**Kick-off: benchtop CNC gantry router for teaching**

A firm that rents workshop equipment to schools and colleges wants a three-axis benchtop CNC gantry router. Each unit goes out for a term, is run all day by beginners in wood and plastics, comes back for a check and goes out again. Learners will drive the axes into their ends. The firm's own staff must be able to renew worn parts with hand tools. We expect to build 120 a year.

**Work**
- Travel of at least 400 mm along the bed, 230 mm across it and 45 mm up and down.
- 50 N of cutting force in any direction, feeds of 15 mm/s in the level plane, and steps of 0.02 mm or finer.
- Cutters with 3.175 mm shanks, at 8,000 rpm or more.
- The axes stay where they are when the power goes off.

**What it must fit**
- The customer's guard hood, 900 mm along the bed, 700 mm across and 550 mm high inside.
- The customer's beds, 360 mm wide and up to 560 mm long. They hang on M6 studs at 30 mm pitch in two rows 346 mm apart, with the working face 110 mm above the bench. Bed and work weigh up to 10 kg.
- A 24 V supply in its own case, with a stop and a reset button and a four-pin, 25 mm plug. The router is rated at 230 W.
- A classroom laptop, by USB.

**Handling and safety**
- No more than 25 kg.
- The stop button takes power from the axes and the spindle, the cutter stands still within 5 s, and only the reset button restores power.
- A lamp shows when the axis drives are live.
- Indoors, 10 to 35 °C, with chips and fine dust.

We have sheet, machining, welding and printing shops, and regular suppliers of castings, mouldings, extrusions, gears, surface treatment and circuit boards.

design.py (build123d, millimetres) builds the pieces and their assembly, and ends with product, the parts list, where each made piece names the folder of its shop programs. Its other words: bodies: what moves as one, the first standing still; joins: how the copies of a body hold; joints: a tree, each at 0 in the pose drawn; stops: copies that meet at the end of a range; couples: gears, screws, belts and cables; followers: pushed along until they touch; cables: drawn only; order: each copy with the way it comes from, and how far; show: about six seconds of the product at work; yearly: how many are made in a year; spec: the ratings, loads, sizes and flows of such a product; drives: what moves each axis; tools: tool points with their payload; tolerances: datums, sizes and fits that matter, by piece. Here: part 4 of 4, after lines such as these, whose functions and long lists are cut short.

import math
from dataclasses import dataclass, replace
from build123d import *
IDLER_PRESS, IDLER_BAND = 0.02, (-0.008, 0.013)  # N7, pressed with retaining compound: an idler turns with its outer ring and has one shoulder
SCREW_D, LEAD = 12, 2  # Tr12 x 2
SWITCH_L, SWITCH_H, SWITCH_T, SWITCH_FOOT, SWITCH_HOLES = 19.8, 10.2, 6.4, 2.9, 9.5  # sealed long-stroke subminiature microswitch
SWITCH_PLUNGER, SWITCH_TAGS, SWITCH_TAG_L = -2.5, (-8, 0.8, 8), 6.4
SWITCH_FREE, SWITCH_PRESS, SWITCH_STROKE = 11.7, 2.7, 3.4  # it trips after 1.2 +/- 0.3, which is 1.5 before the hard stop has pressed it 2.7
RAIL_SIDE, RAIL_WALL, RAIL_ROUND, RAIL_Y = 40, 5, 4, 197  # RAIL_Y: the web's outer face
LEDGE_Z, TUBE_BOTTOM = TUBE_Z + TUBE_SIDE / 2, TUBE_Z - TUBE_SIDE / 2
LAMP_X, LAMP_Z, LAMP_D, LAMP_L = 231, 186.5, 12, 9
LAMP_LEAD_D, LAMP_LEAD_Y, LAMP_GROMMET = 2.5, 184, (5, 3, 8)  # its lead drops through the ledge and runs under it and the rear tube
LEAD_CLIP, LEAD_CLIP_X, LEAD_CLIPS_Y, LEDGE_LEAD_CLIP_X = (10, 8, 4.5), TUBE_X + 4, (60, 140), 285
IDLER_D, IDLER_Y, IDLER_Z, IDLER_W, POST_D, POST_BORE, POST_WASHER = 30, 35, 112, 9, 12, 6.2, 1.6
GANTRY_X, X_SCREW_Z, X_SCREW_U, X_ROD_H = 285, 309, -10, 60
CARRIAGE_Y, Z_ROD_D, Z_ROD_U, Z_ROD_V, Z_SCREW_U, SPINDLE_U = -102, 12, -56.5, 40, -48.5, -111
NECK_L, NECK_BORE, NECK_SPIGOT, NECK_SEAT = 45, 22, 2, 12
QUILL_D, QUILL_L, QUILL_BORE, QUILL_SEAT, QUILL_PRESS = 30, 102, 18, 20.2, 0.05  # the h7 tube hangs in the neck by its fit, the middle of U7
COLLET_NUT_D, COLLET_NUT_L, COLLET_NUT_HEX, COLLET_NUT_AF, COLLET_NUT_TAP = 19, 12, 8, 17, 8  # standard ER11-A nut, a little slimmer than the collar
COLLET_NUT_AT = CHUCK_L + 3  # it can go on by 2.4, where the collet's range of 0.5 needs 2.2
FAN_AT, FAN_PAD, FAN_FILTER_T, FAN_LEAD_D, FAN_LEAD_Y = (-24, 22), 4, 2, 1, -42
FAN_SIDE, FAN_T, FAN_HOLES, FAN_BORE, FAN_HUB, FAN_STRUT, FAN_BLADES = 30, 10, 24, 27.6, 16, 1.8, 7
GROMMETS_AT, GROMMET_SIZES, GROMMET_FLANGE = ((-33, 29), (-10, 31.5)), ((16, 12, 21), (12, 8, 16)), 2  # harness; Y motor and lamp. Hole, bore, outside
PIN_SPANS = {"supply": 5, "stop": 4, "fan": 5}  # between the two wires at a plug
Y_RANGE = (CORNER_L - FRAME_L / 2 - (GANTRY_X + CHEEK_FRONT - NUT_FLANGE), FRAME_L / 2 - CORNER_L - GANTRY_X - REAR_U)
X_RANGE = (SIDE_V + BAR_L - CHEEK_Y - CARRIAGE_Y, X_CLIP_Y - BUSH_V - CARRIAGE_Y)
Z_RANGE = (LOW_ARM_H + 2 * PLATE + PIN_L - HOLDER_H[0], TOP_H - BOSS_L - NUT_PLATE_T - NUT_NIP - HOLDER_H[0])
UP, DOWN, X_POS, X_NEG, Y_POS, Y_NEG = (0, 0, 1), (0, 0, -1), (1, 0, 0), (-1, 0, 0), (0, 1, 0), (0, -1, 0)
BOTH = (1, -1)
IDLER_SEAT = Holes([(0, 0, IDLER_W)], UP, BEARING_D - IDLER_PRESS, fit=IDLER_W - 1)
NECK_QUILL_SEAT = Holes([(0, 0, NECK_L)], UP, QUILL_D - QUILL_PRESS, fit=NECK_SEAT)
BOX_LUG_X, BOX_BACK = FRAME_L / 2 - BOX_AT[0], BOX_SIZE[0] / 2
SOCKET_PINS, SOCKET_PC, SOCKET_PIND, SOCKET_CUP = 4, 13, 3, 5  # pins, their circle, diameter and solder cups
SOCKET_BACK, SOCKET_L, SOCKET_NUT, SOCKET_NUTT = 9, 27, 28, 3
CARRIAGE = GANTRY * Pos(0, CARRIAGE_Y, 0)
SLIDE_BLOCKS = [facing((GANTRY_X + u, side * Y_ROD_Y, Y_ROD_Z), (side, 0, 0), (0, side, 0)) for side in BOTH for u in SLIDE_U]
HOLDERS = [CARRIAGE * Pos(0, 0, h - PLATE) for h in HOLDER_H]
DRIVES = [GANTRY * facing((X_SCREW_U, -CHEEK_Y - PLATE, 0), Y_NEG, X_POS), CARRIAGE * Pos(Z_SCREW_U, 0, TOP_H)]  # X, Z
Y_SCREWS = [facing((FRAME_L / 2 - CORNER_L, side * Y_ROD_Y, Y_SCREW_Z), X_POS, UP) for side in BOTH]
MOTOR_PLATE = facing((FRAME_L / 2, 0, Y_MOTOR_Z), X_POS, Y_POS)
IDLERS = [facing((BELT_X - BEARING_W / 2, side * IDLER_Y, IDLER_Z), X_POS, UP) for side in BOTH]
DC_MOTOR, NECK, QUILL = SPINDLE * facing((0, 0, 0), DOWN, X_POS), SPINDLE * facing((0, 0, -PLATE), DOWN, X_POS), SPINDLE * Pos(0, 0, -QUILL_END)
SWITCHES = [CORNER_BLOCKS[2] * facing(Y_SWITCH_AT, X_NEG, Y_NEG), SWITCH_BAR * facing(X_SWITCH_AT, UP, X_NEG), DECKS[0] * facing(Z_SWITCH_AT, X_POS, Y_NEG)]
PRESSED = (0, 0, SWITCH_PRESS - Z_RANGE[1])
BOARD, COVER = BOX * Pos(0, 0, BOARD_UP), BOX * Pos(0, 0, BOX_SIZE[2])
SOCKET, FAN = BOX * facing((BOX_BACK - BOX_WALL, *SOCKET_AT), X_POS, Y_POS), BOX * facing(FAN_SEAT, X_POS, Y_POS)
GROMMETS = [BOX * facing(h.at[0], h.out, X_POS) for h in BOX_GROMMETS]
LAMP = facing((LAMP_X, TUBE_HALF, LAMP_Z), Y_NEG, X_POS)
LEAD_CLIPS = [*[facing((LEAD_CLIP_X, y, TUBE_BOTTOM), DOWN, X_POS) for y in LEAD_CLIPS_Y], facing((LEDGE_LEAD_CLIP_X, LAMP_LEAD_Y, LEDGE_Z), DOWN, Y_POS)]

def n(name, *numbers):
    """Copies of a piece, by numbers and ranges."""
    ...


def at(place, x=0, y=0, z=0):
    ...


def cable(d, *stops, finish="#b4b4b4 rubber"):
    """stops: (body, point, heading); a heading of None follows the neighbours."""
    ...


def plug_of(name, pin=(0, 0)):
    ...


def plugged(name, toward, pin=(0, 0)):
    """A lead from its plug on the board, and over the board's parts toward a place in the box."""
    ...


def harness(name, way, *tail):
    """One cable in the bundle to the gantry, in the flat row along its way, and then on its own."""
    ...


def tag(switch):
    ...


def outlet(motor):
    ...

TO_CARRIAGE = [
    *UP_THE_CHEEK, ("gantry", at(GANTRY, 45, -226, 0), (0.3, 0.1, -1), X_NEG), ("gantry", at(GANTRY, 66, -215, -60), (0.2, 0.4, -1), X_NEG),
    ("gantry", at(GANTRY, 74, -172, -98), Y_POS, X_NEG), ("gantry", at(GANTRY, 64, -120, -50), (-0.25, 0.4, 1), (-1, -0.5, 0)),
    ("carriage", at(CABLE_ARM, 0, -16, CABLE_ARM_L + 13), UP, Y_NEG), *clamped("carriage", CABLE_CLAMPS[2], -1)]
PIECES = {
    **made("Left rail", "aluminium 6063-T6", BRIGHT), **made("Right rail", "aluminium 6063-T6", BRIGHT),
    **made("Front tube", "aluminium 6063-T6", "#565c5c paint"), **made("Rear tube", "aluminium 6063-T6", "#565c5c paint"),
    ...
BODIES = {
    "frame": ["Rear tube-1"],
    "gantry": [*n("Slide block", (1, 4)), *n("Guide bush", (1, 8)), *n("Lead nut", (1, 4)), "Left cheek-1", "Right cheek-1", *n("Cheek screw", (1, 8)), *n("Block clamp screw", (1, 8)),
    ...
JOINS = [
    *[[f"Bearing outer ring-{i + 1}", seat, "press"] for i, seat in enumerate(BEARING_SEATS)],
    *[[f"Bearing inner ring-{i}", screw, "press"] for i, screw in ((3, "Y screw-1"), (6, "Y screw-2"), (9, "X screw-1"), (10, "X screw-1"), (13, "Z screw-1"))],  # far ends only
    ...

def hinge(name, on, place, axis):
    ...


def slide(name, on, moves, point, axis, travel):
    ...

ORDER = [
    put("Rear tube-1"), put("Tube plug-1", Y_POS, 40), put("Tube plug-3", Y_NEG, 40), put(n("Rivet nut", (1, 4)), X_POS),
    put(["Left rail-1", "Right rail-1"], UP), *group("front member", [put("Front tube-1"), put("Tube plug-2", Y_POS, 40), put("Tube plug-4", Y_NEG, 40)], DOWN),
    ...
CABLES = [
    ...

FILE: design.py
    harness("X switch", TO_CARRIAGE, ("carriage", at(CARRIAGE, 2, -19, 77.5), Y_NEG), ("carriage", at(CARRIAGE, 14, -32, 77.5), X_POS), ("carriage", at(CARRIAGE, 26, -35, 62), DOWN),
            ("carriage", at(CARRIAGE, 25, -54, -10), None), ("carriage", at(CARRIAGE, 4, -62, -24.5), None), ("carriage", tag(1), Y_NEG)),
    cable(4.5, plug_of("Y motor"), *[("frame", at(GROMMETS[1], 0, 1.4, z), Y_POS) for z in (-6, 2)], ("frame", outlet(0), Y_POS)),
    cable(LAMP_LEAD_D, *plugged("lamp", (0, -36)), *[("frame", at(GROMMETS[1], 0, -2.3, z), Y_POS) for z in (-6, 2)],
          ("frame", (LEAD_CLIP_X, -36, 107), None), ("frame", (LEAD_CLIP_X, -16, 121.5), Y_POS),
          *[("frame", at(clip, 0, 0, 1 + LAMP_LEAD_D / 2), Y_POS) for clip in LEAD_CLIPS[:2]], ("frame", (334, 156, 121.5), None), ("frame", (318, 168, 121), None), ("frame", (311, 185, 136), UP),
          ("frame", at(LEAD_CLIPS[2], 0, 0, 1 + LAMP_LEAD_D / 2), X_NEG), ("frame", (LAMP_X + 9, LAMP_LEAD_Y, LEDGE_Z - 11), X_NEG),
          *[("frame", (LAMP_X, LAMP_LEAD_Y, LEDGE_Z + z), UP) for z in (-GROMMET_FLANGE, RAIL_WALL + GROMMET_FLANGE)], ("frame", at(LAMP, 0, -LAMP_D / 2, 2), UP)),
    *[cable(FAN_LEAD_D, *plugged("fan", (BOX_BACK, FAN_LEAD_Y + 3 * s), (-s * PIN_SPANS["fan"] / 2, 0)), *[("frame", at(COVER, BOX_BACK + x, FAN_LEAD_Y + s, -0.7), X_POS) for x in (-5, 1)],
            ("frame", at(FAN, s - FAN_SIDE / 2 - 6, 8, 2), UP), ("frame", at(FAN, -FAN_SIDE / 2, 1.5 * s, 1), Y_NEG)) for s in BOTH],
    *[cable(d, plug_of(name, (0, math.copysign(PIN_SPANS[name] / 2, y))), ("frame", at(SOCKET, side * (out - 8), 12, -35), (0, -side, 0)), ("frame", at(SOCKET, side * out, 8 + y / 2, -28), X_POS),
            ("frame", at(SOCKET, side * (out / 2 + 2), 2 + y, -22), (0, side, 0)), ("frame", at(SOCKET, side * 4.6, y, -SOCKET_BACK - SOCKET_CUP), X_POS))
      for name, d, side, out in (("supply", 2.8, -1, 25), ("stop", 1.5, 1, 18)) for y in (4.6, -4.6)]]  # each with a loop, to be plugged in by hand

TURN = 360 / LEAD  # degrees of a screw for 1 mm
product = {
    "name": "Benchtop CNC gantry router",
    "yearly": 120,
    "pieces": PIECES,
    "bodies": BODIES,
    "joins": JOINS,
    "tolerances": {
        "Idler": {"features": [{"at": [IDLER_SEAT.size / 2, 0, IDLER_W / 2], "size": list(IDLER_BAND)}]},
        "Spindle neck": {"features": [{"at": [NECK_QUILL_SEAT.size / 2, 0, NECK_L - NECK_SEAT / 2], "size": "JS7"}]},
        "Spindle tube": {"features": [{"at": [QUILL_D / 2, 0, QUILL_L - NECK_SEAT / 2], "size": "h7"}]}},
    "joints": [
        slide("Y", "frame", "gantry", at(SLIDE_BLOCKS[3]), X_POS, Y_RANGE),
        slide("X", "gantry", "carriage", at(CARRIAGE, 0, 0, X_ROD_H), Y_POS, X_RANGE),
        slide("Z", "carriage", "slide", at(HOLDERS[0], Z_ROD_U, Z_ROD_V), UP, Z_RANGE),
        hinge("spindle", "slide", QUILL, DOWN),
        hinge("left screw", "frame", Y_SCREWS[0], X_POS), hinge("right screw", "frame", Y_SCREWS[1], X_POS), hinge("Y rotor", "frame", MOTOR_PLATE, X_POS),
        hinge("left idler", "frame", IDLERS[0], X_POS), hinge("right idler", "frame", IDLERS[1], X_POS),
        hinge("X screw", "gantry", DRIVES[0], Y_POS), hinge("Z screw", "carriage", DRIVES[1], UP), hinge("fan", "frame", FAN, X_POS),
        *[slide(f"{axis} plunger", on, f"{axis} plunger", at(place, SWITCH_PLUNGER, SWITCH_FREE, SWITCH_T / 2), way, (-pressed, SWITCH_STROKE - pressed))
          for axis, on, place, way, pressed in zip("YXZ", ("frame", "carriage", "carriage"), SWITCHES, (X_POS, Y_POS, UP), PRESSED)]],
    "stops": [{"joint": joint, "at": round(end, 2), "between": pair} for joint, end, pair in (
        ("Y", Y_RANGE[0], ["Lead nut-1", "Corner block-2"]), ("Y", Y_RANGE[1], ["Slide block-4", "Corner block-3"]),
        ("X", X_RANGE[0], ["Switch bar-1", "Right cheek-1"]), ("X", X_RANGE[1], ["Guide bush-9", "Stop clip-1"]),
        ("Z", Z_RANGE[0], ["Z stop pin-1", "Deck-2"]), ("Z", Z_RANGE[1], ["Nut plate-3", "Motor spacer-2"]))],
    "couples": [  # the motors turn the screws and these move the axes; the list runs from each axis back to its screw and motor
        *[{"follows": follows, "drive": axis, "ratio": -TURN, "between": [screw, nut]} for follows, axis, screw, nuts in (
            ("left screw", "Y", "Y screw-1", n("Lead nut", 1, 2)), ("right screw", "Y", "Y screw-2", n("Lead nut", 3, 4)),
            ("X screw", "X", "X screw-1", n("Lead nut", 5, 6)), ("Z screw", "Z", "Z screw-1", n("Z nut", 1, 2))) for nut in nuts],
        {"follows": "Y rotor", "drive": "right screw", "between": ["Pulley-3", "Pulley-2"], "belt": "Belt-1"},
        {"follows": "left screw", "drive": "Y rotor", "between": ["Pulley-1", "Pulley-3"], "belt": "Belt-1"},
        *[{"follows": f"{side} idler", "drive": "Y rotor", "between": [f"Idler-{k}", "Pulley-3"], "belt": "Belt-1", "crossed": True} for side, k in (("left", 1), ("right", 2))]],
    "followers": [{"joint": f"{axis} plunger", "between": [f"Switch plunger-{i + 1}", striker], "toward": -1}
                  for i, (axis, striker) in enumerate(zip("YXZ", ("Y striker-1", "Right cheek-1", "Striker-1")))],
    # 0.3 N m at speed through a 2 mm lead at 32 % gives 300 N; the belt and a second screw take a sixth of that on Y.
    # Z runs half as fast and has 0.45 N m, of which its sprung nut takes 0.08.
    # The spindle motor takes 150 W and gives 115; its peak takes 9.7 A, just under the board's limit of 10.
    "drives": [
        {"joint": "Y", "by": ["Stepper flange-1", "Stepper shaft-1"], "rated": 250, "peak": 600, "speed": 20},
        {"joint": "X", "by": ["Stepper flange-2", "Stepper shaft-2"], "rated": 300, "peak": 700, "speed": 20},
        {"joint": "Z", "by": ["Stepper flange-3", "Stepper shaft-3"], "rated": 300, "peak": 700, "speed": 10},
        {"joint": "spindle", "by": ["Spindle motor-1", "Spindle motor shaft-1"], "rated": 0.11, "peak": 0.17, "speed": 60000}],
    "tools": [{"on": "Collet nut-1", "at": at(QUILL, 0, 0, -COLLET_NUT_AT - COLLET_NUT_L), "payload_kg": 5}],
    "cables": CABLES,
    "order": ORDER,
    "show": [
        {"move": {"Y": -200, "X": 20, "spindle": 720}, "seconds": 1.2}, {"move": {"Z": -50, "spindle": 1440}, "seconds": 0.6},
        {"move": {"X": 190, "spindle": 2520}, "seconds": 0.9}, {"move": {"Y": -400, "spindle": 3600}, "seconds": 0.9},
        {"move": {"X": 20, "spindle": 4680}, "seconds": 0.9}, {"move": {"Y": -200, "spindle": 5760}, "seconds": 0.9},
        {"move": {"Z": 0, "spindle": 6480}, "seconds": 0.5}, {"move": {"Y": 0, "X": 0}, "seconds": 1}],
    "spec": {
        "grams": 18000,
        "size": [780, 603, 482], "volts": 24, "watts": 230,
        "loads": [{"on": "Collet nut-1", "newtons": 50, "way": list(way)} for way in (X_POS, Y_POS, UP)]}}
